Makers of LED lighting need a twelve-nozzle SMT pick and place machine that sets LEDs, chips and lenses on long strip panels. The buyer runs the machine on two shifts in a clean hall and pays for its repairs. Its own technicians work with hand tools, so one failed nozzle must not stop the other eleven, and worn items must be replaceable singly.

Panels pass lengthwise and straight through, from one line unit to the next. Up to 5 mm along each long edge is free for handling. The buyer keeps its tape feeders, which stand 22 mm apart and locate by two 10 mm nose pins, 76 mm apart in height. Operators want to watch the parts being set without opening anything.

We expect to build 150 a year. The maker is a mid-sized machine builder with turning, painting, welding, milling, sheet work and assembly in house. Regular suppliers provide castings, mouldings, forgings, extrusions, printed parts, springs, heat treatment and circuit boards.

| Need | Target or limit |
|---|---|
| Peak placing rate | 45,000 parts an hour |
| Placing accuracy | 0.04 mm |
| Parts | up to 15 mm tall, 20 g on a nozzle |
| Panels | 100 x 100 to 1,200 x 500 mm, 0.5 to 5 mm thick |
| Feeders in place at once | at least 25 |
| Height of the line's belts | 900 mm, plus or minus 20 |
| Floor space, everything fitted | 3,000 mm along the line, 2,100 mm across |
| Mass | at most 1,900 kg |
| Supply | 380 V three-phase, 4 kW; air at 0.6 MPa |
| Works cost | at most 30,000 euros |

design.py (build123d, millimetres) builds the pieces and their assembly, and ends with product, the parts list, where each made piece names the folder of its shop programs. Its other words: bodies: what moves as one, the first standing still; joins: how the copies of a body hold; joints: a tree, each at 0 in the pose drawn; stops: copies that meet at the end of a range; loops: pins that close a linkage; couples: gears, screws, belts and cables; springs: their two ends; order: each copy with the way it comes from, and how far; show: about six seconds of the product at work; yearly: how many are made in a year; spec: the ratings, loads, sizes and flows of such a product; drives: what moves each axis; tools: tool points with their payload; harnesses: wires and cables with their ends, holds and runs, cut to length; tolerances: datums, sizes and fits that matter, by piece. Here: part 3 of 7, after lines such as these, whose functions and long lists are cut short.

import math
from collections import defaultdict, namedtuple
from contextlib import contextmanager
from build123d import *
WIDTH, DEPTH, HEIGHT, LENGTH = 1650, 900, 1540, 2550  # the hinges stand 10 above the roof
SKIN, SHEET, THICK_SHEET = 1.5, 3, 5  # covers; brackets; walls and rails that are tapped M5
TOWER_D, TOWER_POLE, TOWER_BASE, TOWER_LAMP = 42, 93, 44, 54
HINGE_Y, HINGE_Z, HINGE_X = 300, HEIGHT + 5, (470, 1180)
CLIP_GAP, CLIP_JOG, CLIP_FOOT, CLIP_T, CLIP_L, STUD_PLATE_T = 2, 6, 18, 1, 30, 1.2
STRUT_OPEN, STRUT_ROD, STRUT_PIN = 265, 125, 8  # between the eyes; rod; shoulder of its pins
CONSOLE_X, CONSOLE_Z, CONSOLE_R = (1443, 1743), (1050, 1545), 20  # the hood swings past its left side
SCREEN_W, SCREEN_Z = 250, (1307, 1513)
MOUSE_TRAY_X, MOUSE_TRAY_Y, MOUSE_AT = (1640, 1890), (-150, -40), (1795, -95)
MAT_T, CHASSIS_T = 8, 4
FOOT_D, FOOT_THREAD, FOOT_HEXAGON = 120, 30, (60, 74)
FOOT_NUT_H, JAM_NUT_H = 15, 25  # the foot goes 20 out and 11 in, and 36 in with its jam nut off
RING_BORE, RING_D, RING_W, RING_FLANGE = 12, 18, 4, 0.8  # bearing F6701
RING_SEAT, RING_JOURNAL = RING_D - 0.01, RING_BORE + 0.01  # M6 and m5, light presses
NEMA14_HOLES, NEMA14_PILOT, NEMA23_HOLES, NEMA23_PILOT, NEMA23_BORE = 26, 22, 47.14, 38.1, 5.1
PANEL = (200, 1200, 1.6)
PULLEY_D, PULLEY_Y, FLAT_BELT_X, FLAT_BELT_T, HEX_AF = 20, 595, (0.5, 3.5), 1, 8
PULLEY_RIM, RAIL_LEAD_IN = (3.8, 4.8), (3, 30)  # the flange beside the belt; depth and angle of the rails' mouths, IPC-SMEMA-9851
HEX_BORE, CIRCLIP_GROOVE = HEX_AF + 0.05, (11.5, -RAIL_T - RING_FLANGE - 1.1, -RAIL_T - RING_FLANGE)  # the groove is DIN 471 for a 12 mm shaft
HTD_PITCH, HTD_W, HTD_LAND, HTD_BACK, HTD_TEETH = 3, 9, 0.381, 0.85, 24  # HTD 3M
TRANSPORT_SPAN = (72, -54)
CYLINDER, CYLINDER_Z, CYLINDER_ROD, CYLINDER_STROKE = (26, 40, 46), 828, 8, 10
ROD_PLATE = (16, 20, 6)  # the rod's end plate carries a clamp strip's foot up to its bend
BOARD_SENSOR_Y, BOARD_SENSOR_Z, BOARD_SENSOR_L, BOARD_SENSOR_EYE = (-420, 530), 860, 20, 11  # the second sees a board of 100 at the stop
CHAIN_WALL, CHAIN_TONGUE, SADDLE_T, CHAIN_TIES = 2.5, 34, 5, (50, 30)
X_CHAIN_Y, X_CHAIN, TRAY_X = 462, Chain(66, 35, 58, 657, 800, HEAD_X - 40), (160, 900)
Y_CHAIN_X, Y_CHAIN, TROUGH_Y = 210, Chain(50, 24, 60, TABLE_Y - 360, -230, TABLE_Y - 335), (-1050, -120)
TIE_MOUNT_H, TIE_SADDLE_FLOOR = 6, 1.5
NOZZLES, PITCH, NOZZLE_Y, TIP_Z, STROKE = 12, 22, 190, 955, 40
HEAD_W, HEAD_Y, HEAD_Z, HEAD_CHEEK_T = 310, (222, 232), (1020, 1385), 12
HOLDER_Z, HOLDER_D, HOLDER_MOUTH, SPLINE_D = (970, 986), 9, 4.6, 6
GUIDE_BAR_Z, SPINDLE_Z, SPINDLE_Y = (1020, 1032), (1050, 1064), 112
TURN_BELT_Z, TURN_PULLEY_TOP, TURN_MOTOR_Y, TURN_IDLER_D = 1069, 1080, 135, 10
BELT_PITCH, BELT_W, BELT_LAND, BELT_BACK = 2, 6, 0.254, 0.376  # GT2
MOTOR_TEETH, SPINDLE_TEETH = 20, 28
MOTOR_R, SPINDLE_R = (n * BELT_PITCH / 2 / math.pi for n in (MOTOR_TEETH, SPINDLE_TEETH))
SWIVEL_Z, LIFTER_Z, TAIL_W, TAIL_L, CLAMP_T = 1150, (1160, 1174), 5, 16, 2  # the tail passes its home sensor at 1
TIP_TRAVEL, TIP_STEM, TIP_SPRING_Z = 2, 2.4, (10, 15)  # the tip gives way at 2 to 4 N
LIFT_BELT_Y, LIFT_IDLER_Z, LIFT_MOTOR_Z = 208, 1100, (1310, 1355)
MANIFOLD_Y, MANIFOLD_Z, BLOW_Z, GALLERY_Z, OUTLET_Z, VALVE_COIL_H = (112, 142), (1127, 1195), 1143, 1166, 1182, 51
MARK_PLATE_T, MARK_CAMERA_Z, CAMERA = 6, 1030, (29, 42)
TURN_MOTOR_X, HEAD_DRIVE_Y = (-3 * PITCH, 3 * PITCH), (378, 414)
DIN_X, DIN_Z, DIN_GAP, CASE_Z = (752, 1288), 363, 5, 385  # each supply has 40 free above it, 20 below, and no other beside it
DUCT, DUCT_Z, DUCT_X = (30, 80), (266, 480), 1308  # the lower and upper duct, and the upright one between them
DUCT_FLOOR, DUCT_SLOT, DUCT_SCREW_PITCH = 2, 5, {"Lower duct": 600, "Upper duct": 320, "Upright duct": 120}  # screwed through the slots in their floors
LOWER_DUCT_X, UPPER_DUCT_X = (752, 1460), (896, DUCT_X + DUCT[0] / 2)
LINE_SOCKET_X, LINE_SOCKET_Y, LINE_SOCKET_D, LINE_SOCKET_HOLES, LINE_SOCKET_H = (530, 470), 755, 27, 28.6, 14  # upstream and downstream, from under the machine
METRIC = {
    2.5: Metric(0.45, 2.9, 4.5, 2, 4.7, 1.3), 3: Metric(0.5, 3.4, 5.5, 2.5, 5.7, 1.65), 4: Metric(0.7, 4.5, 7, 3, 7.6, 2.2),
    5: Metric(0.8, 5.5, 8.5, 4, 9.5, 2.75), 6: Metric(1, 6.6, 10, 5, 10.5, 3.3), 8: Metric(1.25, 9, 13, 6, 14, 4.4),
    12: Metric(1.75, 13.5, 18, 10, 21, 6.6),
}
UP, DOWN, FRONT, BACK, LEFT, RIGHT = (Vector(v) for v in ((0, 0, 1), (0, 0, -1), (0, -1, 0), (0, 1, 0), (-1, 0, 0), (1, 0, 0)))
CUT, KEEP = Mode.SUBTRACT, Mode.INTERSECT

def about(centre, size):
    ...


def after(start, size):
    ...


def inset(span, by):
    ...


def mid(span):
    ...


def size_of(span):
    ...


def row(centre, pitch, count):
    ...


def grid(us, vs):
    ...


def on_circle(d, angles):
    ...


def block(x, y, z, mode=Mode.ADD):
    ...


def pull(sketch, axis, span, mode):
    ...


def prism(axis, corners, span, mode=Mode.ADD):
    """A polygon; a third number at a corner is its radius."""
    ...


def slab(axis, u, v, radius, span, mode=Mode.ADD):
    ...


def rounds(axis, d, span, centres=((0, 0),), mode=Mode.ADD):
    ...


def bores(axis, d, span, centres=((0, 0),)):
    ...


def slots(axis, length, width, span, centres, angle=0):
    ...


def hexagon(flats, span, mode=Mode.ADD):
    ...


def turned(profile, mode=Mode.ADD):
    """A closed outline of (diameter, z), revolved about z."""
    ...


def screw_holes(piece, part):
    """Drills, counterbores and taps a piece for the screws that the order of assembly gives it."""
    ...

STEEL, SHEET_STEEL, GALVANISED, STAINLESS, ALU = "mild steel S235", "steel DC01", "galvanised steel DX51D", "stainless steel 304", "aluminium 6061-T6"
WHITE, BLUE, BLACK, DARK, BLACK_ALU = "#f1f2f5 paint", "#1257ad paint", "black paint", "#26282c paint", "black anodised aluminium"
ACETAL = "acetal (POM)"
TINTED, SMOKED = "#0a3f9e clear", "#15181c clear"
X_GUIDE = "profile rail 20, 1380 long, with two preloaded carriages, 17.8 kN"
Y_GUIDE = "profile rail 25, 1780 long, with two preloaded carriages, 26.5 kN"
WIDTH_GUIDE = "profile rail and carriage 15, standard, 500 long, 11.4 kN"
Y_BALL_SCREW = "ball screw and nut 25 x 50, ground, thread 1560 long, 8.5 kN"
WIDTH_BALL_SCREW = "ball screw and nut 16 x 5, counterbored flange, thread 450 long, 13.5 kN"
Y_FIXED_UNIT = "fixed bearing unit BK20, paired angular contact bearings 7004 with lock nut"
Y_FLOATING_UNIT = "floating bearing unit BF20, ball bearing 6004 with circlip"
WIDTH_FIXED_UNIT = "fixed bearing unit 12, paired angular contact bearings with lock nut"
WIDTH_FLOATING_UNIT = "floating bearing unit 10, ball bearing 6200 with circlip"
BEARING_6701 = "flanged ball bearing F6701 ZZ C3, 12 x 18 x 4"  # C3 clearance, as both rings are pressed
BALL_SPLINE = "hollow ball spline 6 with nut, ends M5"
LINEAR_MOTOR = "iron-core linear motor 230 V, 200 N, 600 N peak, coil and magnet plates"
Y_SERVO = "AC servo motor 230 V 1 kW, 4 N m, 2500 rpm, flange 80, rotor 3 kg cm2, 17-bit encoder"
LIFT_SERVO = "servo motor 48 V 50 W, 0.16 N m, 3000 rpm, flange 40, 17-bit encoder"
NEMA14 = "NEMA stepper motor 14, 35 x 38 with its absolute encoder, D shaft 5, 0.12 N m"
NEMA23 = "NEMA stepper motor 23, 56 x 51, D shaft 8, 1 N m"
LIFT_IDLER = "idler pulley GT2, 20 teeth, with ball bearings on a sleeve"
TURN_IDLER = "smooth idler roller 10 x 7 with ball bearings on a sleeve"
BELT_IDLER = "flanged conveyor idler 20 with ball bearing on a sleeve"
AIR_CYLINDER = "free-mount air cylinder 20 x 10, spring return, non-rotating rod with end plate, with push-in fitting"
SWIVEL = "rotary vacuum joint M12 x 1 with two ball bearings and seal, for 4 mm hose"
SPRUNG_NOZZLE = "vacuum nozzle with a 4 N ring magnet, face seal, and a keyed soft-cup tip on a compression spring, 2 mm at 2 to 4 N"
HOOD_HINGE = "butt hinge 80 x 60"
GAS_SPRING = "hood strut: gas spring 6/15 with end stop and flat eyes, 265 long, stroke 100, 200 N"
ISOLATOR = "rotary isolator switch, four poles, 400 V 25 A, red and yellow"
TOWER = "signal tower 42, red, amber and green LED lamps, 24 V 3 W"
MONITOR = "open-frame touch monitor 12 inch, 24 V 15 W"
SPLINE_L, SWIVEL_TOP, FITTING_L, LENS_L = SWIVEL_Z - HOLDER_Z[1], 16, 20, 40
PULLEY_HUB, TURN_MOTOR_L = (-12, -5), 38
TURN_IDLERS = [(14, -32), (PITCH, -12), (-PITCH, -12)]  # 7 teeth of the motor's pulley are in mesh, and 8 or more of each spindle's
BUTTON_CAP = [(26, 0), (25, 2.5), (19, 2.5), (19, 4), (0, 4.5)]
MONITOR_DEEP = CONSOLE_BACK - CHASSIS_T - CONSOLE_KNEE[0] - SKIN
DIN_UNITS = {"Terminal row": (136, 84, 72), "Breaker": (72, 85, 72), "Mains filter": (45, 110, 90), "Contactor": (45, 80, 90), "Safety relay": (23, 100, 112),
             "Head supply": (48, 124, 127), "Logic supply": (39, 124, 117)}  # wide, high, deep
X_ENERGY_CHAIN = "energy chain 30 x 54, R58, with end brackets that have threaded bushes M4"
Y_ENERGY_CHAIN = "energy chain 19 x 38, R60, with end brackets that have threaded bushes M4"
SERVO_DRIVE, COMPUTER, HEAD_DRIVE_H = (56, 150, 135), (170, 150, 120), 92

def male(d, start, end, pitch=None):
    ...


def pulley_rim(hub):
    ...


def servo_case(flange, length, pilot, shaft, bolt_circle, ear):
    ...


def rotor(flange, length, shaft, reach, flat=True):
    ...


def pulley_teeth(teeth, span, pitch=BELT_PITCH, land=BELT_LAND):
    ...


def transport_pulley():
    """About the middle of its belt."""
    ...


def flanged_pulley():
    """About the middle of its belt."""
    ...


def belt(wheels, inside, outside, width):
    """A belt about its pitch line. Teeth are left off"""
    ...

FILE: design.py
def make_conveyor_motor():
    with BuildPart() as part:
        servo_case(56, 51, NEMA23_PILOT, 8, NEMA23_HOLES * math.sqrt(2), 5)
        screw_holes("Conveyor motor", part)
    return part.part


def make_conveyor_rotor():
    with BuildPart() as part:
        rotor(56, 51, 8, 20)
    return part.part


def make_motor_pulley():
    with BuildPart() as part:
        flanged_pulley()
        rounds("Z", 16, PULLEY_HUB)
        bores("Z", 8, about(0, 24))
        screw_holes("Motor pulley", part)
    return part.part


def make_turn_pulley():
    with BuildPart() as part:
        flanged_pulley()
        rounds("Z", 16, PULLEY_HUB)
        bores("Z", 5, about(0, 24))
        screw_holes("Turn pulley", part)
    return part.part


def make_transport_pulley():
    with BuildPart() as part:
        transport_pulley()
        bores("Z", 8, about(0, 30))
        screw_holes("Transport pulley", part)
    return part.part


def make_shaft_pulley():
    with BuildPart() as part:
        transport_pulley()
        with Locations(Rot(0, 0, 30)):
            hexagon(HEX_BORE, about(0, 30), CUT)
        screw_holes("Shaft pulley", part)
    return part.part


def make_spindle_pulley():
    with BuildPart() as part:
        pulley_teeth(SPINDLE_TEETH, (-4, 4))
        rounds("Z", 14, (SPINDLE_Z[1] + RING_FLANGE - TURN_BELT_Z, -4))
        rounds("Z", 20, (4, TURN_PULLEY_TOP - TURN_BELT_Z))
        bores("Z", RING_JOURNAL + 0.01, about(0, 24))
        screw_holes("Spindle pulley", part)
    return part.part


def make_lift_idler():
    with BuildPart() as part:
        flanged_pulley()
        bores("Z", 5.04, about(0, 10))
    return part.part


def make_lift_idler_axle():
    with BuildPart() as part:
        foot = LIFT_BELT_Y - HEAD_Y[0]
        turned([(0, foot), (12, foot), (12, -6), (8, -6), (8, -5.05), (5, -5.05), (5, 5.05), (7, 5.05), (7, 6), (0, 6)])
        screw_holes("Lift idler axle", part)
    return part.part


def make_turn_idler():
    with BuildPart() as part:
        turned([(5.04, -3.5), (TURN_IDLER_D, -3.5), (TURN_IDLER_D, 3.5), (5.04, 3.5)])
    return part.part


def make_turn_idler_axle():
    with BuildPart() as part:
        turned([(0, -5), (7, -5), (7, -3.55), (5, -3.55), (5, 3.55), (7, 3.55), (7, 5), (0, 5)])
        screw_holes("Turn idler axle", part)
    return part.part


def make_belt_idler():
    with BuildPart() as part:
        turned([(8.04, 0.3), (PULLEY_D, 0.3), *pulley_rim(8.04)])
    return part.part


def make_belt_idler_axle():
    with BuildPart() as part:
        turned([(0, 0), (10, 0), (10, 0.25), (8, 0.25), (8, PULLEY_RIM[1] + 0.05), (10, PULLEY_RIM[1] + 0.05), (10, 6.5), (0, 6.5)])
        screw_holes("Belt idler axle", part)
    return part.part


def make_short_lift_belt():
    with BuildPart() as part:
        belt([(0, 0, MOTOR_R), (0, LIFT_MOTOR_Z[0] - LIFT_IDLER_Z, MOTOR_R)], BELT_LAND, BELT_BACK, BELT_W)
    return part.part


def make_long_lift_belt():
    with BuildPart() as part:
        belt([(0, 0, MOTOR_R), (0, LIFT_MOTOR_Z[1] - LIFT_IDLER_Z, MOTOR_R)], BELT_LAND, BELT_BACK, BELT_W)
    return part.part


def make_turn_belt():
    with BuildPart() as part:
        spindles = [(x, 0, SPINDLE_R) for x in row(0, PITCH, NOZZLES // 2)]
        idlers = [(x, y, -TURN_IDLER_D / 2 - BELT_BACK) for x, y in TURN_IDLERS]
        belt([(0, TURN_MOTOR_Y - NOZZLE_Y, MOTOR_R), idlers[0], *sorted(spindles + idlers[1:], reverse=True)], BELT_LAND, BELT_BACK, BELT_W)
    return part.part


def make_transport_belt():
    with BuildPart() as part:
        belt([(*centre, HTD_TEETH * HTD_PITCH / 2 / math.pi) for centre in ((0, 0), TRANSPORT_SPAN)], HTD_LAND, HTD_BACK, HTD_W)
    return part.part


def make_board_belt():
    with BuildPart() as part:
        belt([(y, 0, PULLEY_D / 2) for y in (-PULLEY_Y, PULLEY_Y)], 0, FLAT_BELT_T, size_of(FLAT_BELT_X))  # stretched 6 per cent, to 19 N
    return part.part


def make_air_cylinder():
    with BuildPart() as part:
        slab("Z", about(0, CYLINDER[0]), about(0, CYLINDER[1]), 2, (0, CYLINDER[2]))
        turned([(0, 10), (20, 10), (20, 18 + CYLINDER_STROKE), (8.06, 18 + CYLINDER_STROKE), (8.06, CYLINDER[2]), (0, CYLINDER[2])], CUT)
        screw_holes("Air cylinder", part)
        sockets("Air cylinder")
    return part.part


def make_piston_rod():
    with BuildPart() as part:
        top = CYLINDER[2] + CYLINDER_ROD
        turned([(0, 10), (19.94, 10), (19.94, 18), (8, 18), (8, top), (0, top)])
        slab("Z", about(0, ROD_PLATE[0]), about(0, ROD_PLATE[1]), 1, after(top, -ROD_PLATE[2]))
        screw_holes("Piston rod", part)
    return part.part


def make_air_tee():
    with BuildPart() as part:
        slab("X", about(0, 12), (-24, 6), 2, (0, 5))
        slab("X", about(0, 12), about(0, 12), 2, (5, 19))
        screw_holes("Air tee", part)
        sockets("Air tee")
    return part.part


def make_board_sensor():
    with BuildPart() as part:
        slab("Z", (0, BOARD_SENSOR_L), about(0, 22), 2, (0, 14))
        rounds("Z", 6, (14, 15), [(BOARD_SENSOR_EYE, 0)])
        screw_holes("Board sensor", part)
    return part.part


def make_led_panel():
    with BuildPart() as part:
        slab("Z", about(0, PANEL[0]), about(0, PANEL[1]), 2, (0, PANEL[2]))
        slots("Z", PANEL[1] - 30, 1.6, (0, PANEL[2]), [(x, 0) for x in row(0, PITCH, 9)], 90)
    return part.part


# ================================================================ Bought: vacuum and cameras
def make_swivel():
    with BuildPart() as part:
        low = -size_of(LIFTER_Z)
        hexagon(14, (0, 4))
        turned([(0, low), (12, low), (12, 0), (9, 0), (9, SWIVEL_TOP), (0, SWIVEL_TOP)])
        turned([(0, low), (9.24, low), (9.24, 0.5), (11, 0.5), (11, 3), (2.5, 3), (2.5, SWIVEL_TOP), (0, SWIVEL_TOP)], CUT)
        sockets("Swivel")
    return part.part


def make_swivel_rotor():
    with BuildPart() as part:
        neck, collar = LIFTER_Z[0] - SWIVEL_Z - 1, inset(after(LIFTER_Z[1] - SWIVEL_Z + 0.5, 2.5), 0.02)
        turned([(5, 0), (11, 0), (11, neck), (9.2, neck), (9.2, collar[0]), (10.96, collar[0]), (10.96, collar[1]), (2, collar[1]), (2, 6), (5, 6)])
    return part.part


def make_nozzle():
    with BuildPart() as part:
        high, nose, (low, top) = HOLDER_Z[0] - TIP_Z, 3 + TIP_TRAVEL, TIP_SPRING_Z
        turned([(TIP_STEM + 0.02, nose), (3.4, nose), (5, 9), (5, high - 3), (11, high - 3), (11, high), (4.14, high), (4.14, high + 3.5), (3.6, high + 4), (1, high + 4),
                (1, top), (3.2, top), (3.2, low - 1), (TIP_STEM + 0.02, low - 1)])
    return part.part


def make_nozzle_tip():
    with BuildPart() as part:
        top = TIP_SPRING_Z[0]  # the cup holds 0.64 N at 80 kPa; nozzles for 0402 chips and for lenses go in the same holder
        turned([(1, 1.5), (3.2, 0), (4.2, 0), (4.2, 1.5), (3.4, 3), (TIP_STEM, 3), (TIP_STEM, top - 1), (3.16, top - 1), (3.16, top), (1, top)])
    return part.part


def make_nozzle_spring():
    with BuildPart() as part:
        rounds("Z", 3, TIP_SPRING_Z)
        bores("Z", 2.4, TIP_SPRING_Z)
    return part.part


def make_vacuum_valve():
    with BuildPart() as part:
        slab("Y", about(0, 16), about(0, size_of(MANIFOLD_Z)), 1.5, (-11, 0))
        slab("Y", about(0, 15), about(0, VALVE_COIL_H), 1.5, (-24, -11))
        bores("Y", 2.5, (-6, 0), [(0, z - mid(MANIFOLD_Z)) for z in (BLOW_Z, GALLERY_Z, OUTLET_Z)])
        screw_holes("Vacuum valve", part)
    return part.part


def make_hose_fitting():
    with BuildPart() as part:
        turned([(2.5, -4), (5, -4), (5, 0), (10, 0), (10, 17), (8, 17), (8, 18), (10, 18), (10, FITTING_L), (2.5, FITTING_L)])
        sockets("Hose fitting")
    return part.part


def make_gallery_plug():
    with BuildPart() as part:
        turned([(0, -8), (16, -8), (16, 0), (21, 0), (21, 3), (0, 3)])
        hexagon(8, (-3, 3), CUT)
    return part.part


def elbow(bore):
    turned([(6, -8), (16, -8), (16, 0), (21, 0), (21, 5), (15, 5), (15, 24), (0, 24), (0, 19), (6, 19)])
    rounds("Y", 14, (0, 20), [(0, 16)])
    bores("Y", bore, (0, 20), [(0, 15.5)])


def make_gallery_elbow():
    with BuildPart() as part:
        elbow(6)
        sockets("Gallery elbow")
    return part.part


def make_blow_off_elbow():
    with BuildPart() as part:
        elbow(4)
        sockets("Blow-off elbow")
    return part.part


def make_camera():
    with BuildPart() as part:
        slab("Z", about(0, CAMERA[0]), about(0, CAMERA[0]), 2, (-CAMERA[1], 0))
        turned([(0, 0), (25, 0), (25, 4), (28, 4), (28, LENS_L), (22, LENS_L), (20, LENS_L - 3), (0, LENS_L - 3)])
        screw_holes("Camera", part)
        sockets("Camera")
    return part.part


def make_ring_light():
    with BuildPart() as part:
        turned([(28, -10), (44, -10), (44, 4), (40, 4), (26, 1), (26, 0), (28, 0)])
        screw_holes("Ring light", part)
    return part.part


def make_feeder_sensor():
    with BuildPart() as part:
        slab("Y", about(0, 32), about(0, 20), 2, (0, 12))
        screw_holes("Feeder sensor", part)
    return part.part


# ================================================================ Bought: fittings of the covers and console
def hinge_leaf(side, knuckles):
    drop = HEIGHT - HINGE_Z
    slab("Z", about(0, 80), after(5 * side, 25 * side), 2, (drop, drop + 2.5))
    for x in knuckles:
        rounds("X", 9, x)
        prism("X", [(0, 0), (0, drop + 1), (5 * side, drop), (8 * side, drop), (8 * side, drop + 2.5)], x)


def strut_eye():
    rounds("X", 12, about(0, 6))
    block(about(0, 6), about(0, 9.6), (0, 13))
    rounds("Z", 10.8, (13, 16))
    bores("X", 6.1, about(0, 6))


def panel_switch(profile, back):
    """A 22 mm switch on a panel whose face is z = 0; its contact block reaches back behind it."""
    turned([(0, -back), (21, -back), (21, -12), (22, -12), (22, 0), *profile])


def make_hinge_fixed_leaf():
    with BuildPart() as part:
        hinge_leaf(1, ((-40, -20), (20, 40)))
        rounds("X", 5, about(0, 80))
        screw_holes("Hinge fixed leaf", part)
    return part.part


def make_hinge_moving_leaf():
    with BuildPart() as part:
        hinge_leaf(-1, (about(0, 39.8),))
        bores("X", 5.1, about(0, 80))
        screw_holes("Hinge moving leaf", part)
    return part.part


def make_gas_spring_tube():
    with BuildPart() as part:
        gland = STRUT_OPEN - STRUT_ROD
        turned([(0, 16), (11, 16), (15, 18), (15, gland + 6), (6.06, gland + 6), (6.06, gland), (13, gland), (13, 22), (0, 22)])
        strut_eye()
    return part.part


def make_gas_spring_rod():
    with BuildPart() as part:
        turned([(0, 16), (6, 16), (6, STRUT_ROD), (12.94, STRUT_ROD), (12.94, STRUT_ROD + 10), (0, STRUT_ROD + 10)])
        strut_eye()
    return part.part


def make_hood_switch():
    with BuildPart() as part:
        slab("X", about(0, 25), about(0, 36), 2, (0, 12))
        screw_holes("Hood switch", part)
    return part.part


def make_hood_magnet():
    with BuildPart() as part:
        slab("X", about(0, 6), about(0, 36), 1, (0, 6))
    return part.part


def make_top_handle():
    with BuildPart() as part:
        prism("X", [(65, 0), (60, 18, 8), (-60, 18, 8), (-65, 0), (-42, 0), (-42, 10, 4), (42, 10, 4), (42, 0)], about(0, 24))
        screw_holes("Top handle", part)
    return part.part


def make_stop_button():
    with BuildPart() as part:
        panel_switch([(29, 0), (29, 8), (20, 10), (20, 20), (34, 30), (38, 32), (38, 39), (30, 42), (0, 42)], 40)
        sockets("Stop button")
    return part.part


def make_bay_stop_button():
    with BuildPart() as part:
        slab("Z", about(0, 58), about(0, 34), 4, (0, 3))
        turned([(0, 3), (32, 3), (32, 18), (16, 19), (16, 24), (30, 28), (30, 34), (24, 37), (0, 37)])
        screw_holes("Bay stop button", part)
    return part.part


def make_start_button():
    with BuildPart() as part:
        panel_switch(BUTTON_CAP, 28)
        sockets("Start button")
    return part.part


def make_halt_button():
    with BuildPart() as part:
        panel_switch(BUTTON_CAP, 28)
        sockets("Halt button")
    return part.part


def make_steel_button():
    with BuildPart() as part:
        panel_switch(BUTTON_CAP, 28)
        sockets("Steel button")
    return part.part


def make_switch_nut():
    with BuildPart() as part:
        hexagon(27, (0, 5))
        bores("Z", 22, (0, 5))
    return part.part


def make_isolator_plate():
    with BuildPart() as part:
        slab("Z", about(0, 66), about(0, 70), 4, (0, 5))
        rounds("Z", 22, (-10, 0))
        screw_holes("Isolator plate", part)
    return part.part


def make_isolator_knob():
    with BuildPart() as part:
        turned([(0, 5), (60, 5), (58, 18), (0, 18)])
        slab("Z", about(0, 64), about(0, 14), 5, (14, 34))
    return part.part


def make_isolator_block():
    with BuildPart() as part:
        slab("Z", about(0, 60), about(0, 64), 3, (-70, -SKIN))
        bores("Z", 22, (-10, 0))
        screw_holes("Isolator block", part)
        sockets("Isolator block")
    return part.part


def make_air_inlet():
    with BuildPart() as part:
        hexagon(21, (0, 5))
        turned([(0, -24), (14, -24), (14, -16), (16, -16), (16, 18), (0, 18)])
        bores("Z", 8, about(0, 48))
    return part.part


def make_inlet_nut():
    with BuildPart() as part:
        hexagon(21, (0, 5))
        bores("Z", 16, (0, 5))
    return part.part

def make_tower_pole():
    with BuildPart() as part:
        top = TOWER_POLE + TOWER_BASE
        turned([(0, 0), (60, 0), (60, 4), (26, 4), (24, 20), (18, 20), (18, TOWER_POLE - 6), (TOWER_D - 6, TOWER_POLE), (TOWER_D, TOWER_POLE + 12), (TOWER_D, top), (0, top)])
        screw_holes("Tower pole", part)
    return part.part


def make_green_lamp():
    with BuildPart() as part:
        rounds("Z", TOWER_D, (0, TOWER_LAMP))
    return part.part


def make_amber_lamp():
    with BuildPart() as part:
        rounds("Z", TOWER_D, (0, TOWER_LAMP))
    return part.part


def make_red_lamp():
    with BuildPart() as part:
        rounds("Z", TOWER_D, (0, TOWER_LAMP))
    return part.part


def make_tower_cap():
    with BuildPart() as part:
        turned([(0, 0), (TOWER_D, 0), (TOWER_D, 7), (TOWER_D - 4, 9), (0, 9)])
    return part.part


def make_monitor():
    with BuildPart() as part:
        slab("Y", about(0, SCREEN_W + 16), about(0, size_of(SCREEN_Z) + 16), 4, (0, 32))
        slab("Y", about(0, 120), about(0, 120), 6, (32, MONITOR_DEEP))  # VESA 100
        block(about(0, SCREEN_W - 11), (0, 2), about(0, size_of(SCREEN_Z) - 11), CUT)
        screw_holes("Monitor", part)
        sockets("Monitor")
    return part.part


def make_screen():
    with BuildPart() as part:
        block(about(0, SCREEN_W - 14), (0, 2), about(0, size_of(SCREEN_Z) - 14))
    return part.part


def make_keyboard():
    with BuildPart() as part:
        slab("Z", about(0, 250), about(0, 112), 5, (0, 6))
        with BuildSketch(Plane.XY.offset(6)):
            with Locations(*[(x, y) for k, y in enumerate(row(0, 17, 4)) for x in row(0, 17, 14 - k % 2)], *grid((-110, -93, -76, -59, 59, 76, 93, 110), [-43])):
                Rectangle(14, 14)
            with Locations((0, -43)):
                Rectangle(98, 14)
            with Locations((90, 45)):
                Rectangle(48, 9)
        extrude(amount=2)
        screw_holes("Keyboard", part)
    return part.part


def make_mouse_mat():
    with BuildPart() as part:
        slab("Z", (3, MOUSE_TRAY_X[1] - CONSOLE_X[1]), about(0, size_of(MOUSE_TRAY_Y)), 8, (0, MAT_T))
    return part.part


def make_mouse():
    with BuildPart() as part:
        for z, length, width in ((0, 100, 60), (12, 100, 62), (24, 80, 50), (32, 36, 22)):
            with BuildSketch(Plane.XY.offset(z)):
                Ellipse(width / 2, length / 2)
        loft()
    return part.part


# ================================================================ Bought: electrical and air units
def din_unit(piece):
    """Switchgear that clips on a 35 mm top-hat rail (EN 60715), with terminals on its two shoulders."""
    wide, high, deep = DIN_UNITS[piece]
    block(about(0, wide), (2, 0.7 * deep), about(0, high))
    slab("X", (0.5 * deep, deep), about(0, 0.55 * high), 3, about(0, wide))
    claw = [(2, 17.6), (5.5, 16.9), (6.5, 16.9), (6.5, 17.5), (7.5, 17.5)]
    prism("X", claw + [(y, -z) for y, z in claw[::-1]], about(0, wide), CUT)
    for z in about(0, 39):
        block(about(0, wide), (2, 22), about(z, 1), CUT)
    for z in about(0, 34):
        block(about(0, wide), (7.5, 22), about(z, 1), CUT)
    bores("Y", 6, after(0.7 * deep, -3), grid(row(0, 10, wide // 11), about(0, high - 14)))


def finned_case(wide, high, deep):
    """A unit on a back plate, with a tab above and below."""
    block(about(0, wide), (0, 3), about(0, high + 30))
    slab("Y", about(0, wide), about(0, high), 3, (3, deep))
    for x in row(0, 8, wide // 8 - 1):
        block(about(x, 4), (6, 36), about(0, high), CUT)


def duct(length, screw_pitch):
    wide, deep = DUCT
    block(about(0, length), (0, deep), about(0, wide))
    block(about(0, length), (DUCT_FLOOR, deep - 1.5), about(0, wide - 3), CUT)
    slots("Y", DUCT_SLOT, METRIC[3].clear, (0, DUCT_FLOOR), [(x, 0) for x in about(0, screw_pitch)])
    slots("Z", deep - 14, 6, about(0, wide), [(x, deep / 2) for x in row(0, 20, int(length // 20))], 90)


def energy_chain(chain):
    """From its fixed end at the origin, with the bend toward -x. The links are drawn as one"""
    lower, upper, half = chain.fixed - chain.bend, chain.moving - chain.bend, chain.high / 2

    def straight(length):
        links = max(1, round(length / chain.high / 1.3))
        return [length * (k + 1) / links - lower for k in range(links)]

    bend = [(x - lower, z + half + chain.radius) for x, z in on_circle(2 * chain.radius, range(270, 89, -45))]
    pins = [Vector(p) for p in [(x, half) for x in straight(lower)[::-1]] + bend + [(x, bend[-1][1]) for x in straight(upper)]]
    links = [(Pos((a + b) / 2) * Rot(0, 0, math.degrees(math.atan2((b - a).Y, (b - a).X))), (b - a).length) for a, b in zip(pins, pins[1:])]
    for layer in (0, 1):
        with BuildSketch() as plates:
            for at, pitch in links[layer::2]:
                with Locations(at):
                    SlotCenterToCenter(pitch, chain.high - 0.2 * layer)
        for side in (-1, 1):
            pull(plates, "Y", after(side * (chain.wide / 2 - 2 * layer), -side * (6 - 2 * layer)), Mode.ADD)
    with BuildSketch() as bars, Locations(*[at for at, _ in links]), GridLocations(0, chain.high - CHAIN_WALL - 0.4, 1, 2):
        Rectangle(half, CHAIN_WALL)
    pull(bars, "Y", about(0, chain.wide - 10), Mode.ADD)
    block((-5, CHAIN_TONGUE), about(0, chain.wide - 6), (0, CHAIN_WALL))


def chain_saddle(chain):
    """The bracket of the moving end, under its carrier, with a comb for cable ties."""
    block((-20, CHAIN_TONGUE + 6), about(0, chain.wide + 6), (-SADDLE_T + 0.1, 0))
    for side in (-1, 1):
        slab("Y", about(0, 30), (-SADDLE_T - 0.8 * chain.high, 0), 4, after(side * (chain.wide / 2 + 3), -side * 2.9))
    slots("Z", 12, 3, (-SADDLE_T, 0), [(CHAIN_TIES[1], y) for y in row(0, 13, 4)])
    block(about(CHAIN_TIES[1], 12), about(0, 42), (-2, 0), CUT)


def grommet(hole, sheet):
    turned([(hole - 6, -1.5), (hole + 3, -1.5), (hole + 3, 0), (hole, 0), (hole, sheet), (hole + 3, sheet), (hole + 3, sheet + 1.5), (hole - 6, sheet + 1.5)])


def tie_mount(side):
    slab("Z", about(0, side), about(0, side), 2, (0, 2))
    block(about(0, 12), about(0, 8), (2, TIE_MOUNT_H))
    block(about(0, 6), about(0, 8), (2, 4.2), CUT)


def make_x_chain():
    with BuildPart() as part:
        energy_chain(X_CHAIN)
        screw_holes("X chain", part)
    return part.part


def make_x_chain_bracket():
    with BuildPart() as part:
        chain_saddle(X_CHAIN)
        screw_holes("X chain bracket", part)
    return part.part


def make_y_chain():
    with BuildPart() as part:
        energy_chain(Y_CHAIN)
        screw_holes("Y chain", part)
    return part.part


def make_y_chain_bracket():
    with BuildPart() as part:
        chain_saddle(Y_CHAIN)
        screw_holes("Y chain bracket", part)
    return part.part


def make_tie_mount():
    with BuildPart() as part:
        tie_mount(20)
    return part.part


def make_large_tie_mount():
    with BuildPart() as part:
        tie_mount(28)
    return part.part


def make_tie_saddle():
    with BuildPart() as part:
        slab("Z", about(0, 15), about(0, 10), 2, (0, TIE_MOUNT_H))
        block(about(0, 5), about(0, 10), (3.2, 4.7), CUT)
        screw_holes("Tie saddle", part)
    return part.part


def make_grommet():
    with BuildPart() as part:
        grommet(40, SKIN)
    return part.part


def make_chassis_grommet():
    with BuildPart() as part:
        grommet(50, CHASSIS_T)
    return part.part


def make_lower_duct():
    with BuildPart() as part:
        duct(size_of(LOWER_DUCT_X), DUCT_SCREW_PITCH["Lower duct"])
        screw_holes("Lower duct", part)
        sockets("Lower duct")
    return part.part


def make_upper_duct():
    with BuildPart() as part:
        duct(size_of(UPPER_DUCT_X), DUCT_SCREW_PITCH["Upper duct"])
        screw_holes("Upper duct", part)
        sockets("Upper duct")
    return part.part


def make_upright_duct():
    with BuildPart() as part:
        duct(size_of(DUCT_Z) - DUCT[0], DUCT_SCREW_PITCH["Upright duct"])
        screw_holes("Upright duct", part)
    return part.part


def make_din_rail():
    with BuildPart() as part:
        half = [(0, 13.5), (6.5, 13.5), (6.5, 17.5), (7.5, 17.5), (7.5, 12.5), (1, 12.5)]
        prism("X", half + [(y, -z) for y, z in half[::-1]], about(0, size_of(DIN_X)))
        screw_holes("DIN rail", part)
    return part.part


def make_terminal_row():
    with BuildPart() as part:
        din_unit("Terminal row")
        for x in row(0, 16, 8):
            block(about(x, 7), after(DIN_UNITS["Terminal row"][2], 10), about(0, 36))  # swing-out fuse carriers
        sockets("Terminal row")
    return part.part


def make_breaker():
    with BuildPart() as part:
        din_unit("Breaker")
        sockets("Breaker")
    return part.part


def make_mains_filter():
    with BuildPart() as part:
        din_unit("Mains filter")
        sockets("Mains filter")
    return part.part


def make_contactor():
    with BuildPart() as part:
        din_unit("Contactor")
        sockets("Contactor")
    return part.part


def make_safety_relay():
    with BuildPart() as part:
        din_unit("Safety relay")
        sockets("Safety relay")
    return part.part


def make_head_supply():
    with BuildPart() as part:
        din_unit("Head supply")
        sockets("Head supply")
    return part.part


def make_logic_supply():
    with BuildPart() as part:
        din_unit("Logic supply")
        sockets("Logic supply")
    return part.part


def make_servo_drive():
    with BuildPart() as part:
        finned_case(*SERVO_DRIVE)
        screw_holes("Servo drive", part)
        sockets("Servo drive")
    return part.part


def make_computer():
    with BuildPart() as part:
        finned_case(*COMPUTER)
        screw_holes("Computer", part)
        sockets("Computer")
    return part.part


def make_head_drive():
    with BuildPart() as part:
        slab("Z", about(0, HEAD_W - 16), about(0, size_of(HEAD_DRIVE_Y)), 3, (-HEAD_DRIVE_H, 0))
        screw_holes("Head drive", part)
        sockets("Head drive")
    return part.part


def make_table_drive():
    with BuildPart() as part:
        slab("Z", about(0, 124), about(0, 104), 3, (0, 3))
        slab("Z", about(0, 124), about(0, 80), 3, (3, 26))
        screw_holes("Table drive", part)
        sockets("Table drive")
    return part.part


def make_table_valve():
    with BuildPart() as part:
        slab("Z", about(0, 40), about(0, 84), 3, (0, 3))
        slab("Z", about(0, 40), about(0, 58), 3, (3, 26))
        screw_holes("Table valve", part)
        sockets("Table valve")
    return part.part


def make_vacuum_pump():
    with BuildPart() as part:
        slab("Z", about(0, 200), about(0, 150), 8, (0, 8))
        rounds("X", 116, about(0, 240), [(0, 64)])
        for x in (-85, 85):
            slab("Z", about(x, 66), about(0, 90), 10, (64, 170))
        rounds("X", 18, about(0, 120), [(-24, 155), (24, 155)])
        screw_holes("Vacuum pump", part)
        sockets("Vacuum pump")
    return part.part


def make_air_unit():
    with BuildPart() as part:
        slab("Z", about(0, 90), about(0, 70), 4, (0, 3))
        block(about(0, 50), (22, 26), (3, 150))
        slab("Z", about(0, 50), about(0, 50), 5, (110, 155))
        turned([(0, 30), (20, 30), (38, 45), (38, 110), (34, 155), (34, 200), (0, 200)])
        rounds("Y", 40, (-42, -25), [(0, 132)])
        slab("Y", about(0, 30), (115, 150), 3, (26, 56))  # the small regulator for the blow-off air
        rounds("Y", 20, (56, 76), [(0, 132)])
        screw_holes("Air unit", part)
        sockets("Air unit")
    return part.part


def make_fan():
    with BuildPart() as part:
        slab("X", about(0, 120), about(0, 120), 6, (0, 38))
        bores("X", 114, (0, 38))
        rounds("X", 48, (2, 36))
        for angle in range(0, 360, 60):
            with Locations(Pos(19, 0, 0) * Rot(angle, 0, 35)):
                block(about(0, 2), about(0, 24), (20, 57.5))
        screw_holes("Fan", part)
    return part.part


def make_line_socket():
    with BuildPart() as part:
        slab("Z", about(0, 36.5), about(0, 36.5), 3, (0, 2.5))  # circular plastic connector, shell 17, IPC-SMEMA-9851
        turned([(0, -4), (23, -4), (23, -16), (LINE_SOCKET_D, -16), (LINE_SOCKET_D, LINE_SOCKET_H), (0, LINE_SOCKET_H)])
        screw_holes("Line socket", part)
    return part.part


def make_mains_gland():
    with BuildPart() as part:
        hexagon(30, (0, 6))
        turned([(0, -10), (25, -10), (25, 6), (29, 8), (29, 22), (20, 28), (0, 28)])
        bores("Z", 12, (-10, 28))
    return part.part


def make_gland_nut():
    with BuildPart() as part:
        hexagon(32, (0, 6))
        bores("Z", 25, (0, 6))
    return part.part


# ================================================================ List of pieces
def made(folder, material, finish):
    return {"folder": folder, "material": material, "finish": finish}


def bought(name, material=None, finish=None, grams=None, threads=None, **more):
    entry = {"bought": name, "material": material, "finish": finish, "grams": grams, "threads": threads, **more}
    return {key: value for key, value in entry.items() if value}


PIECES = {
    "Base leg": made("base_leg", STEEL, DARK),
    "Short rail": made("short_rail", STEEL, DARK),
    "Long rail": made("long_rail", STEEL, DARK),
    "Cross rail": made("cross_rail", STEEL, DARK),
    "Foot plate": made("foot_plate", STEEL, BLACK),
    "Deck": made("deck", STEEL, DARK),
    "Corner post": made("corner_post", STEEL, DARK),
    "Cabinet leg": made("cabinet_leg", STEEL, DARK),
    "Cabinet rail": made("cabinet_rail", STEEL, DARK),
    "Cabinet cross rail": made("cabinet_cross_rail", STEEL, DARK),
    "Joint plate": made("joint_plate", STEEL, DARK),
    "Cabinet deck": made("cabinet_deck", STEEL, DARK),
    "Upright": made("upright", STEEL, DARK),
    "Upright pad": made("upright_pad", STEEL, DARK),
    "Upright cap": made("upright_cap", STEEL, DARK),
    "Beam": made("beam", STEEL, DARK),
    "Beam face": made("beam_face", STEEL, DARK),
    "Bearer": made("bearer", STEEL, DARK),
    "Y bed": made("y_bed", STEEL, DARK),
    "Front panel": made("front_panel", SHEET_STEEL, WHITE),
    "Switch recess": made("switch_recess", SHEET_STEEL, WHITE),
    "Right panel": made("right_panel", SHEET_STEEL, WHITE),
    "Left panel": made("left_panel", SHEET_STEEL, WHITE),
    "Control door": made("control_door", SHEET_STEEL, WHITE),
    "Power door": made("power_door", SHEET_STEEL, WHITE),
    "Left housing": made("left_housing", SHEET_STEEL, WHITE),
    "Right housing": made("right_housing", SHEET_STEEL, WHITE),
    "Housing side": made("housing_side", SHEET_STEEL, WHITE),
    "Housing wall": made("housing_wall", STEEL, WHITE),
    "Roof rail": made("roof_rail", STEEL, WHITE),
    "Roof": made("roof", SHEET_STEEL, WHITE),
    "Hood": made("hood", SHEET_STEEL, BLUE),
    "Hood cheek": made("hood_cheek", SHEET_STEEL, BLUE),
    "Window": made("window", "acrylic", TINTED),
    "Pane clip": made("pane_clip", STAINLESS, "stainless steel"),
    "Window rail": made("window_rail", SHEET_STEEL, WHITE),
    "Skylight rail": made("skylight_rail", STAINLESS, "stainless steel"),
    "Left window stay": made("left_window_stay", SHEET_STEEL, "#c9d6e6 paint"),
    "Right window stay": made("right_window_stay", SHEET_STEEL, "#c9d6e6 paint"),
    "Hood handle": made("hood_handle", "aluminium 6063-T6", "aluminium"),
    "Handle backing": made("handle_backing", GALVANISED, "zinc steel"),
    "Long strut post": made("long_strut_post", STEEL, WHITE),
    "Short strut post": made("short_strut_post", STEEL, BLUE),
    "Cabinet right side": made("cabinet_right_side", SHEET_STEEL, WHITE),
    "Cabinet left side": made("cabinet_left_side", SHEET_STEEL, WHITE),
    "Pump door": made("pump_door", SHEET_STEEL, WHITE),
    "Cabinet front": made("cabinet_front", SHEET_STEEL, WHITE),
    "Inlet recess": made("inlet_recess", SHEET_STEEL, WHITE),
    "Nose": made("nose", SHEET_STEEL, WHITE),
    "Cabinet top": made("cabinet_top", STAINLESS, "polished stainless steel"),
    "Top bow": made("top_bow", SHEET_STEEL, WHITE),
    "Skylight": made("skylight", "acrylic", SMOKED),
    "Tail cover": made("tail_cover", SHEET_STEEL, WHITE),
    "Tail end": made("tail_end", SHEET_STEEL, WHITE),
    "Tail arm": made("tail_arm", STEEL, DARK),
    "Exit guard": made("exit_guard", SHEET_STEEL, WHITE),
    "Exit guard side": made("exit_guard_side", SHEET_STEEL, WHITE),
    "Bay side wall": made("bay_side_wall", SHEET_STEEL, BLACK),
    "Bay back wall": made("bay_back_wall", SHEET_STEEL, BLACK),
    "Sensor bracket": made("sensor_bracket", STAINLESS, "stainless steel"),
    "Console rim": made("console_rim", SHEET_STEEL, BLUE),
    "Console face": made("console_face", SHEET_STEEL, BLUE),
    "Button recess": made("button_recess", SHEET_STEEL, WHITE),
    "Console chassis": made("console_chassis", STEEL, BLUE),
    "Console arm": made("console_arm", STAINLESS, "stainless steel"),
    "Console spacer": made("console_spacer", ALU, "aluminium"),
    "Mouse tray": made("mouse_tray", STEEL, WHITE),
    "End support": made("end_support", "aluminium 6063-T6", "aluminium"),
    "Middle support": made("middle_support", "aluminium 6063-T6", "aluminium"),
    "Bank bar": made("bank_bar", STAINLESS, "stainless steel"),
    "Bank base": made("bank_base", ALU, "aluminium"),
    "Bank wall": made("bank_wall", ALU, "aluminium"),
    "Trough": made("trough", STAINLESS, "stainless steel"),
    "Trough clamp": made("trough_clamp", ALU, "aluminium"),
    "Camera stand": made("camera_stand", STEEL, BLACK),
    "Reject tray": made("reject_tray", "PA12", "black plastic"),
    "Camera funnel": made("camera_funnel", "PA12", "black plastic"),
    "Y motor plate": made("y_motor_plate", ALU, BLACK_ALU),
    "Stop block": made("stop_block", ALU, BLACK_ALU),
    "Nut housing": made("nut_housing", ALU, BLACK_ALU),
    "Y flag": made("y_flag", SHEET_STEEL, "zinc steel"),
    "Riser": made("riser", ALU, BLACK_ALU),
    "Table plate": made("table_plate", ALU, BLACK_ALU),
    "Fixed rail": made("fixed_rail", ALU, BLACK_ALU),
    "Moving rail": made("moving_rail", ALU, BLACK_ALU),
    "Rail foot": made("rail_foot", ALU, BLACK_ALU),
    "Width motor plate": made("width_motor_plate", ALU, BLACK_ALU),
    "Belt ledge": made("belt_ledge", STAINLESS, "stainless steel"),
    "Rail lip": made("rail_lip", STAINLESS, "stainless steel"),
    "Clamp strip": made("clamp_strip", STAINLESS, "stainless steel"),
    "Bar holder": made("bar_holder", ACETAL, "black plastic"),
    "Cross bar": made("cross_bar", STAINLESS, "stainless steel"),
    "Support slat": made("support_slat", "aluminium 5052-H32", "aluminium"),
    "Stop finger": made("stop_finger", STAINLESS, "stainless steel"),
    "Belt pulley": made("belt_pulley", "stainless steel 303", "stainless steel"),
    "Hexagon shaft": made("hexagon_shaft", "stainless steel 303", "stainless steel"),
    "Belt guard": made("belt_guard", "PA12", "black plastic"),
    "Y chain trough": made("y_chain_trough", SHEET_STEEL, DARK),
    "X chain tray": made("x_chain_tray", SHEET_STEEL, DARK),
    "Carriage plate": made("carriage_plate", ALU, BLACK_ALU),
    "Sensor flag": made("sensor_flag", SHEET_STEEL, BLACK),
    "Head cheek": made("head_cheek", ALU, BLACK_ALU),
    "Head plate": made("head_plate", ALU, BLACK_ALU),
    "Lifter comb": made("lifter_comb", ACETAL, "black plastic"),
    "Spindle block": made("spindle_block", ALU, BLACK_ALU),
    "Guide bar": made("guide_bar", ALU, BLACK_ALU),
    "Lifter": made("lifter", ALU, BLACK_ALU),
    "Belt clamp": made("belt_clamp", STAINLESS, "stainless steel"),
    "Nozzle holder": made("nozzle_holder", "stainless steel 430", "blackened steel"),
    "Return spring": made("return_spring", "spring steel", "steel"),
    "Manifold": made("manifold", ALU, BLACK_ALU),
    "Head cover": made("head_cover", SHEET_STEEL, BLACK),
    "Chain bridge": made("chain_bridge", SHEET_STEEL, BLACK),
    "Mark camera plate": made("mark_camera_plate", ALU, BLACK_ALU),
    "Power tray": made("power_tray", GALVANISED, "zinc steel"),
    "Gland plate": made("gland_plate", GALVANISED, "zinc steel"),
    "Control tray": made("control_tray", GALVANISED, "zinc steel"),
    "Bay floor": made("bay_floor", GALVANISED, "zinc steel"),
    "Fan bracket": made("fan_bracket", GALVANISED, "zinc steel"),
    "Pump plate": made("pump_plate", GALVANISED, "zinc steel"),
    "Fan plate": made("fan_plate", GALVANISED, "zinc steel"),
    "IO board": made("io_board", "FR4", "green plastic"),
    "Valve board": made("valve_board", "FR4", "green plastic"),
    "Home board": made("home_board", "FR4", "green plastic"),
    "Backplane": made("backplane", "FR4", "black plastic"),
    "Light board": made("light_board", "FR4", "white plastic"),
    "Set screw": bought("ISO4026 M3x4"),
    "Clinch nut": bought("CLINCH M5"),
    "Station pin": bought("ISO2338 6x16"),
    "Dowel 4x20": bought("ISO2338 4x20"),
    "Dowel 10x40": bought("ISO2338 10x40"),
    "Shoulder screw": bought("shoulder screw 6 x 8, M5, 12.9, with locking patch", "steel", "blackened steel", 6, [male(5, -STRUT_PIN, -STRUT_PIN - 9.5)]),
    "Pane stud": bought("spot-weld screw M5 x 10 on a plate 28 x 16", "steel", "zinc steel", 5.5, [male(5, STUD_PLATE_T, 10)]),
    "Pane nut": bought("serrated flange nut M5, DIN 6923", "steel", "zinc steel", 1.8, [{**male(5, 0, 5), "male": False}]),
    "Earth stud": bought("weld stud M5 x 10, ISO 13918 PT, steel 4.8, copper plated", "mild steel S235", "copper", 1.6, [male(5, 1, 10)]),
    "Earth nut": bought("ISO4032 M5"),
    "Heat-set insert": bought("knurled heat-set insert M4 x 8", "brass", "brass", 1),
    "Circlip": bought("external circlip DIN 471 12 x 1", "spring steel", "blackened steel", 0.5, flexible=True),
    "Board post": bought("hexagon standoff M3 x 8, male and female", "brass", "brass", 1.4, [male(3, 0, -5)]),
    "Long board post": bought("hexagon standoff M3 x 45, male and female", "brass", "brass", 10, [male(3, 0, -5)]),
    "Manifold post": bought("hexagon standoff M5 x 80, male and female", "steel", "zinc steel", 34, [male(5, 0, -8)]),
    "Buffer": bought("polyurethane buffer 16 x 15, stud M5", "TPU", "black rubber", 6, [male(5, 0, -6)]),
    "End damper": bought("profile damper 34 x 30, stroke 14, 48 J, with screw M6", "TPE", "black rubber", 22, [male(6, 0, -9)]),
    "Levelling foot": bought("machine levelling foot M30 x 2, cast base 120, 2500 kg", "steel", BLACK, 3600, [male(FOOT_THREAD, FOOT_HEXAGON[1], 165, 2)]),
    "Foot nut": bought("thin hexagon nut ISO 8675 M30 x 2", "steel", "blackened steel", 130, [{**male(FOOT_THREAD, 0, -FOOT_NUT_H, 2), "male": False}]),
    "Jam nut": bought("hexagon nut ISO 8673 M30 x 2", "steel", "blackened steel", 220, [{**male(FOOT_THREAD, 0, -JAM_NUT_H, 2), "male": False}]),
    "X rail": bought(X_GUIDE, "bearing steel", "ground steel", 3050),
    "X block": bought(X_GUIDE, "bearing steel", "ground steel", 300),
    "Y rail": bought(Y_GUIDE, "bearing steel", "ground steel", 5650),
    "Y block": bought(Y_GUIDE, "bearing steel", "ground steel", 510),
    "Width rail": bought(WIDTH_GUIDE, "bearing steel", "ground steel", 725),
    "Width block": bought(WIDTH_GUIDE, "bearing steel", "ground steel", 180),
    "Y screw": bought(Y_BALL_SCREW, "bearing steel", "bright steel", 5750),
    "Y nut": bought(Y_BALL_SCREW, "bearing steel", "grey steel", 658),
    "Y fixed housing": bought(Y_FIXED_UNIT, "steel", "blackened steel", 900),
    "Y fixed bearing": bought(Y_FIXED_UNIT, "bearing steel", "steel", 220),
    "Y floating housing": bought(Y_FLOATING_UNIT, "steel", "blackened steel", 550),
    "Y floating bearing": bought(Y_FLOATING_UNIT, "bearing steel", "steel", 70),
    "Y coupling": bought("disc coupling 45 x 50 with clamp hubs, bores 17 and 19, 10 N m", "aluminium", "aluminium", 170),
    "Width screw": bought(WIDTH_BALL_SCREW, "bearing steel", "bright steel", 700),
    "Width nut": bought(WIDTH_BALL_SCREW, "bearing steel", "grey steel", 200),
    "Width fixed housing": bought(WIDTH_FIXED_UNIT, "steel", "blackened steel", 320),
    "Width fixed bearing": bought(WIDTH_FIXED_UNIT, "bearing steel", "steel", 60),
    "Width floating housing": bought(WIDTH_FLOATING_UNIT, "steel", "blackened steel", 220),
    "Width floating bearing": bought(WIDTH_FLOATING_UNIT, "bearing steel", "steel", 32),
    "Width coupling": bought("disc coupling 25 x 25 with clamp hubs, bores 10 and 8, 2 N m", "aluminium", "aluminium", 28),
    "Bearing inner ring": bought(BEARING_6701, "bearing steel", "steel", 1.3),
    "Bearing outer ring": bought(BEARING_6701, "bearing steel", "steel", 1.8),
    "Spline shaft": bought(BALL_SPLINE, "bearing steel", "bright steel", 34, [male(5, 0, -5), male(5, SPLINE_L, SPLINE_L + 5)]),
    "Spline nut": bought(BALL_SPLINE, "bearing steel", "steel", 20),
    "Guide bush": bought("sintered bronze bush 6 x 8 x 12", "sintered bronze", "bronze", 1.8),
    "Magnet plate": bought(LINEAR_MOTOR, "steel", "dark grey steel", 1750),
    "X coil": bought(LINEAR_MOTOR, "steel", "black plastic", 2000),
    "Scale tape": bought("magnetic scale tape 10 x 1.4 on steel, self-adhesive", "steel", "dark grey steel", 70),
    "Scale reader": bought("read head for a magnetic scale, 1 micron, gap 0.1 to 1.5, 5 V", "zinc", "grey paint", 60),
    "Limit sensor": bought("flat inductive sensor 24 V PNP, senses steel to 4 mm at its side", "PBT-GF30", "orange plastic", 20),
    "Beam sensor": bought("flat inductive sensor 24 V PNP, senses steel to 4 mm above it", "PBT-GF30", "orange plastic", 20),
    "Y motor": bought(Y_SERVO, "aluminium", "black paint", 2400),
    "Y rotor": bought(Y_SERVO, "steel", "steel", 1600),
    "Lift motor": bought(LIFT_SERVO, "aluminium", "black paint", 260),
    "Lift rotor": bought(LIFT_SERVO, "steel", "steel", 60),
    "Turn motor": bought(NEMA14, "steel", "black paint", 140),
    "Turn rotor": bought(NEMA14, "steel", "steel", 30),
    "Conveyor motor": bought(NEMA23, "steel", "black paint", 480),
    "Conveyor rotor": bought(NEMA23, "steel", "steel", 170),
    "Motor pulley": bought("toothed pulley 2 mm pitch, 20 teeth, wide face, bore 8", "aluminium", "aluminium", 5),
    "Turn pulley": bought("toothed pulley 2 mm pitch, 20 teeth, wide face, bore 5", "aluminium", "aluminium", 6),
    "Transport pulley": bought("toothed pulley HTD 3 mm pitch, 24 teeth, for a 9 mm belt, bore 8", "aluminium", "aluminium", 14),
    "Shaft pulley": bought("toothed pulley HTD 3 mm pitch, 24 teeth, for a 9 mm belt, hexagon bore 8", "aluminium", "aluminium", 14),
    "Spindle pulley": bought("timing pulley GT2, 28 teeth, 6 mm belt, bore 12, no flanges", "aluminium", "aluminium", 6),
    "Lift idler": bought(LIFT_IDLER, "aluminium", "aluminium", 4),
    "Lift idler axle": bought(LIFT_IDLER, "steel", "steel", 8),
    "Turn idler": bought(TURN_IDLER, "steel", "steel", 3),
    "Turn idler axle": bought(TURN_IDLER, "steel", "steel", 1),
    "Belt idler": bought(BELT_IDLER, "aluminium", "aluminium", 5),
    "Belt idler axle": bought(BELT_IDLER, "steel", "steel", 2),
    "Short lift belt": bought("timing belt round-tooth 2 mm, 6 wide, endless, 460 long", "rubber", "black rubber", 3.3, flexible=True),
    "Long lift belt": bought("timing belt round-tooth 2 mm, 6 wide, endless, 550 long", "rubber", "black rubber", 4, flexible=True),
    "Turn belt": bought("timing belt round-tooth 2 mm, 6 wide, endless, 424 long", "rubber", "black rubber", 3.1, flexible=True),
    "Transport belt": bought("timing belt round-tooth 3 mm, 9 wide, endless, 252 long", "rubber", "black rubber", 5.5, flexible=True),
    "Board belt": bought("elastic antistatic flat belt 3 x 1, endless, 2300 long", "rubber", "green rubber", 9, flexible=True),
    "Air cylinder": bought(AIR_CYLINDER, "aluminium", "aluminium", 110),
    "Piston rod": bought(AIR_CYLINDER, "stainless steel", "stainless steel", 25),
    "Air tee": bought("tee block with three push-in ports for 4 mm hose", "aluminium", "aluminium", 12),
    "Board sensor": bought("diffuse photoelectric sensor 24 V PNP", "PBT-GF30", "black plastic", 20),
    "LED panel": bought("LED strip panel 1200 x 200, the work", "FR4", "white plastic", 720, prop=True),
    "Swivel": bought(SWIVEL, "brass", "nickel", 12, [male(12, 0, -size_of(LIFTER_Z), 1)]),
    "Swivel rotor": bought(SWIVEL, "stainless steel", "steel", 7, [{**male(5, 0, 6), "male": False}]),
    "Nozzle": bought(SPRUNG_NOZZLE, "steel", "blackened steel", 2),
    "Nozzle tip": bought(SPRUNG_NOZZLE, "steel", "blackened steel", 0.4),
    "Nozzle spring": bought(SPRUNG_NOZZLE, "spring steel", "steel", 0.03, flexible=True),
    "Vacuum valve": bought("vacuum solenoid valve 24 V 1 W with timed blow-off pulse, nozzle filter, pressure sensor and port gasket", "PBT-GF30", "black plastic", 38),
    "Hose fitting": bought("push-in fitting M5 for 4 mm hose", "brass", "#2fa8f0 plastic", 4, [male(5, 0, -4)]),
    "Gallery plug": bought("screw plug M16 x 1.5 with seal", "brass", "nickel", 18, [male(16, 0, -8, 1.5)]),
    "Gallery elbow": bought("push-in elbow M16 x 1.5 for 8 mm hose", "brass", "nickel", 30, [male(16, 0, -8, 1.5)]),
    "Blow-off elbow": bought("push-in elbow M16 x 1.5 for 6 mm hose", "brass", "nickel", 30, [male(16, 0, -8, 1.5)]),
    "Camera": bought("gigabit camera 29 x 29 with C-mount lens, powered by its cable", "aluminium", "black paint", 140),
    "Ring light": bought("LED ring light 44 x 14, 24 V 1 W", "aluminium", "black paint", 30),
    "Feeder sensor": bought("laser sensor 24 V PNP for lifted feeders", "PBT-GF30", "black plastic", 25),
    "Hinge fixed leaf": bought(HOOD_HINGE, "steel", "blackened steel", 60),
    "Hinge moving leaf": bought(HOOD_HINGE, "steel", "blackened steel", 55),
    "Gas spring tube": bought(GAS_SPRING, "steel", "black paint", 70),
    "Gas spring rod": bought(GAS_SPRING, "steel", "chrome", 36),
    "Hood switch": bought("coded magnetic safety switch, two contacts, 24 V", "PBT-GF30", "red plastic", 30),
    "Hood magnet": bought("coded magnet for a safety switch, self-adhesive", "PBT-GF30", "red plastic", 12),
    "Top handle": bought("low bow handle 130, black polyamide", "PA6", "black plastic", 45),
    "Stop button": bought("emergency stop button 22 mm, two NC contacts, 24 V", "PC", "red plastic", 55, [male(22, 0, -12, 1)]),
    "Bay stop button": bought("emergency stop button in a flat surface box, two NC contacts, 24 V", "PC", "red plastic", 70),
    "Start button": bought("push button 22 mm, green, one NO contact, 24 V", "PC", "green plastic", 25, [male(22, 0, -12, 1)]),
    "Halt button": bought("push button 22 mm, red, one NC contact, 24 V", "PC", "#7a3038 plastic", 25, [male(22, 0, -12, 1)]),
    "Steel button": bought("push button 22 mm, stainless, one NO contact, 24 V", "stainless steel", "grey steel", 30, [male(22, 0, -12, 1)]),
    "Switch nut": bought("panel nut M22 x 1", "PA6", "black plastic", 2, [{**male(22, 0, 5, 1), "male": False}]),
    "Isolator plate": bought(ISOLATOR, "PC", "#f29a1f plastic", 30),
    "Isolator knob": bought(ISOLATOR, "PC", "red plastic", 30),
    "Isolator block": bought(ISOLATOR, "PA6 V0", "grey plastic", 180),
    "Air inlet": bought("bulkhead push-in union M16 x 1 for 8 mm hose", "brass", "grey steel", 35, [male(16, 0, -16, 1)]),
    "Inlet nut": bought("panel nut M16 x 1", "brass", "nickel", 6, [{**male(16, 0, 5, 1), "male": False}]),
    "Tower pole": bought(TOWER, "aluminium", "white plastic", 180),
    "Green lamp": bought(TOWER, "PC", "#4fc23a plastic", 40),
    "Amber lamp": bought(TOWER, "PC", "#ffd428 plastic", 40),
    "Red lamp": bought(TOWER, "PC", "#e8322a plastic", 40),
    "Tower cap": bought(TOWER, "PC", "white plastic", 10),
    "Monitor": bought(MONITOR, "steel", "black plastic", 1700),
    "Screen": bought(MONITOR, "glass", "#63d3dc plastic", 230),
    "Keyboard": bought("flat industrial keyboard 250 x 112, USB", "stainless steel", "light grey plastic", 520),
    "Mouse mat": bought("self-adhesive mouse mat 144 x 110", "rubber", "black rubber", 90),
    "Mouse": bought("wireless mouse", "ABS", "black plastic", 80),
    "X chain": bought(X_ENERGY_CHAIN, "PA6-GF30", "black plastic", 620),
    "X chain bracket": bought(X_ENERGY_CHAIN, "PA6-GF30", "black plastic", 35),
    "Y chain": bought(Y_ENERGY_CHAIN, "PA6-GF30", "black plastic", 450),
    "Y chain bracket": bought(Y_ENERGY_CHAIN, "PA6-GF30", "black plastic", 25),
    "Tie mount": bought("self-adhesive cable tie mount 20 x 20", "PA6", "black plastic", 1.2),
    "Large tie mount": bought("self-adhesive cable tie mount 28 x 28", "PA6", "black plastic", 2),
    "Tie saddle": bought("cable tie saddle 15 x 10 for an M3 screw", "PA6", "black plastic", 0.7),
    "Grommet": bought("open edge grommet for a 40 mm hole in 1.5 mm sheet", "rubber", "black rubber", 3),
    "Chassis grommet": bought("open edge grommet for a 50 mm hole in 4 mm sheet", "rubber", "black rubber", 5),
    "Lower duct": bought("slotted wiring duct 30 x 80 with lid, 708 long", "PVC", "grey plastic", 270),
    "Upper duct": bought("slotted wiring duct 30 x 80 with lid, 427 long", "PVC", "grey plastic", 165),
    "Upright duct": bought("slotted wiring duct 30 x 80 with lid, 184 long", "PVC", "grey plastic", 70),
    "DIN rail": bought("top-hat rail 35 x 7.5, EN 60715", "steel", "zinc steel", 170),
    "Terminal row": bought("row of multi-level rail terminals 4 mm2, 500 V 32 A, with phase, neutral and earth bars and eight fuse terminals T 4 A", "PA6 V0", "grey plastic", 330),
    "Breaker": bought("circuit breaker C10, four poles, 400 V", "PA6 V0", "white plastic", 450),
    "Mains filter": bought("three-phase mains filter 440 V 10 A with neutral", "steel", "zinc steel", 700),
    "Contactor": bought("contactor 400 V 12 A, coil 24 V, with mirror contact", "PA6 V0", "dark grey plastic", 480),
    "Safety relay": bought("two-channel safety relay 24 V with manual reset, instant contacts and contacts delayed 0.2 s", "PA6 V0", "yellow plastic", 200),
    "Head supply": bought("enclosed power supply 230 V to 48 V 480 W", "aluminium", "aluminium", 1500),
    "Logic supply": bought("enclosed power supply 230 V to 24 V 240 W", "aluminium", "aluminium", 900),
    "Servo drive": bought("servo drive 230 V 1 kW with field bus, separate control supply, position-compare output and dynamic brake", "aluminium", "dark grey plastic", 1500),
    "Computer": bought("fanless industrial PC 24 V 45 W with motion controller and camera ports", "aluminium", "grey paint", 3800),
    "Head drive": bought("14-axis servo and closed-loop stepper drive 48 V 480 W with field bus and separate 24 V control supply", "aluminium", "black anodised aluminium", 1100),
    "Table drive": bought("two-axis stepper drive 24 V 70 W with field bus, separate control supply, stall homing, inputs and valve outputs", "aluminium", "black anodised aluminium", 380),
    "Table valve": bought("two 3/2 solenoid air valves 24 V 1 W on a base with push-in ports, two outlets for the first", "aluminium", "light grey plastic", 160),
    "Vacuum pump": bought("oil-free piston vacuum pump 230 V 400 W, 120 l/min, with intake filter, thermal cut-out and rubber-mounted base", "aluminium", "grey paint", 7500),
    "Air unit": bought("filter and regulator G1/4 with gauge, 24 V pressure switch and a second regulator for 30 kPa, on a foot", "aluminium", "light grey paint", 780),
    "Fan": bought("axial fan 120 x 38 with filter mat and guard, 24 V 5 W", "PBT-GF30", "black plastic", 290),
    "Line socket": bought("SMEMA flange socket, 14 ways, shell 17, with its lead", "PA6 V0", "black plastic", 18),
    "Mains gland": bought("cable gland M25 x 1.5 with lock nut", "PA6", "grey plastic", 22, [male(25, 0, -10, 1.5)]),
    "Gland nut": bought("lock nut M25 x 1.5", "PA6", "grey plastic", 4, [{**male(25, 0, 6, 1.5), "male": False}]),
}


# ================================================================ The bench: each step notes places, bodies, joins and screw holes
Hole = namedtuple("Hole", "mouth way d depth pitch pinned")
PLACES, DATUMS, HOLES, WHERE, BODY_OF = defaultdict(list), {}, defaultdict(dict), {}, {}
ORDER, JOINS, JOINTS, STOPS, LOOPS, COUPLES, DRIVES, SPRINGS, TOOLS, REAMED_TOGETHER = ([] for _ in range(10))
BENCH = {"body": "frame", "frame": Location(), "steps": ORDER, "aside": {}}


@contextmanager
def bench(**settings):
    """Builds on another body, or in a sub-assembly's frame."""
    before = dict(BENCH)
    BENCH.update(settings)
    yield
    BENCH.update(before)


@contextmanager
def group(name, way, travel):
    """What is built aside and then goes in as one."""
    steps = []
    with bench(steps=steps):
        yield
    BENCH["steps"].append({"group": name, "steps": steps})
    step(["@" + name], way, travel)


def world(point):
    return (BENCH["frame"] * Pos(point)).position


def way_of(place, way=UP):
    return (place * Pos(way)).position - place.position


def step(names, way, travel=60):
    """way: where the copies come from, or a list of moves from their place outward."""
    # "wound" stands for an endless belt that is looped over its pulleys and then tensioned
    how = {"in_place": way} if isinstance(way, str) else {"path": way} if isinstance(way, list) else {"from": way, "travel": travel}
    BENCH["steps"].append({"put": list(names), **how, **({"aside": BENCH["aside"]} if BENCH["aside"] else {})})
    return names


def place(piece, at, body=None):
    at = at if isinstance(at, Location) else Pos(at)
    DATUMS.setdefault(piece, at)
    PLACES[piece].append(BENCH["frame"] * at)
    name = f"{piece}-{len(PLACES[piece])}"
    WHERE[name], BODY_OF[name] = PLACES[piece][-1], body or BENCH["body"]
    return name


def join(name, kind, *others):
    JOINS.extend([name, other, kind] for other in others)


def put(piece, at, way=UP, travel=60, body=None, **joins):
    """One copy in a step of its own; weld=[...], press=[...] and so on name what it is joined to."""
    name = place(piece, at, body)
    step([name], way, travel)
    for kind, others in joins.items():
        join(name, kind, *others)
    return name


def put_unit(fixed, moving, at, way, moves, travel=60):
    """The fixed and the moving part of a bought unit."""
    return step([place(fixed, at), place(moving, at, moves)], way, travel)
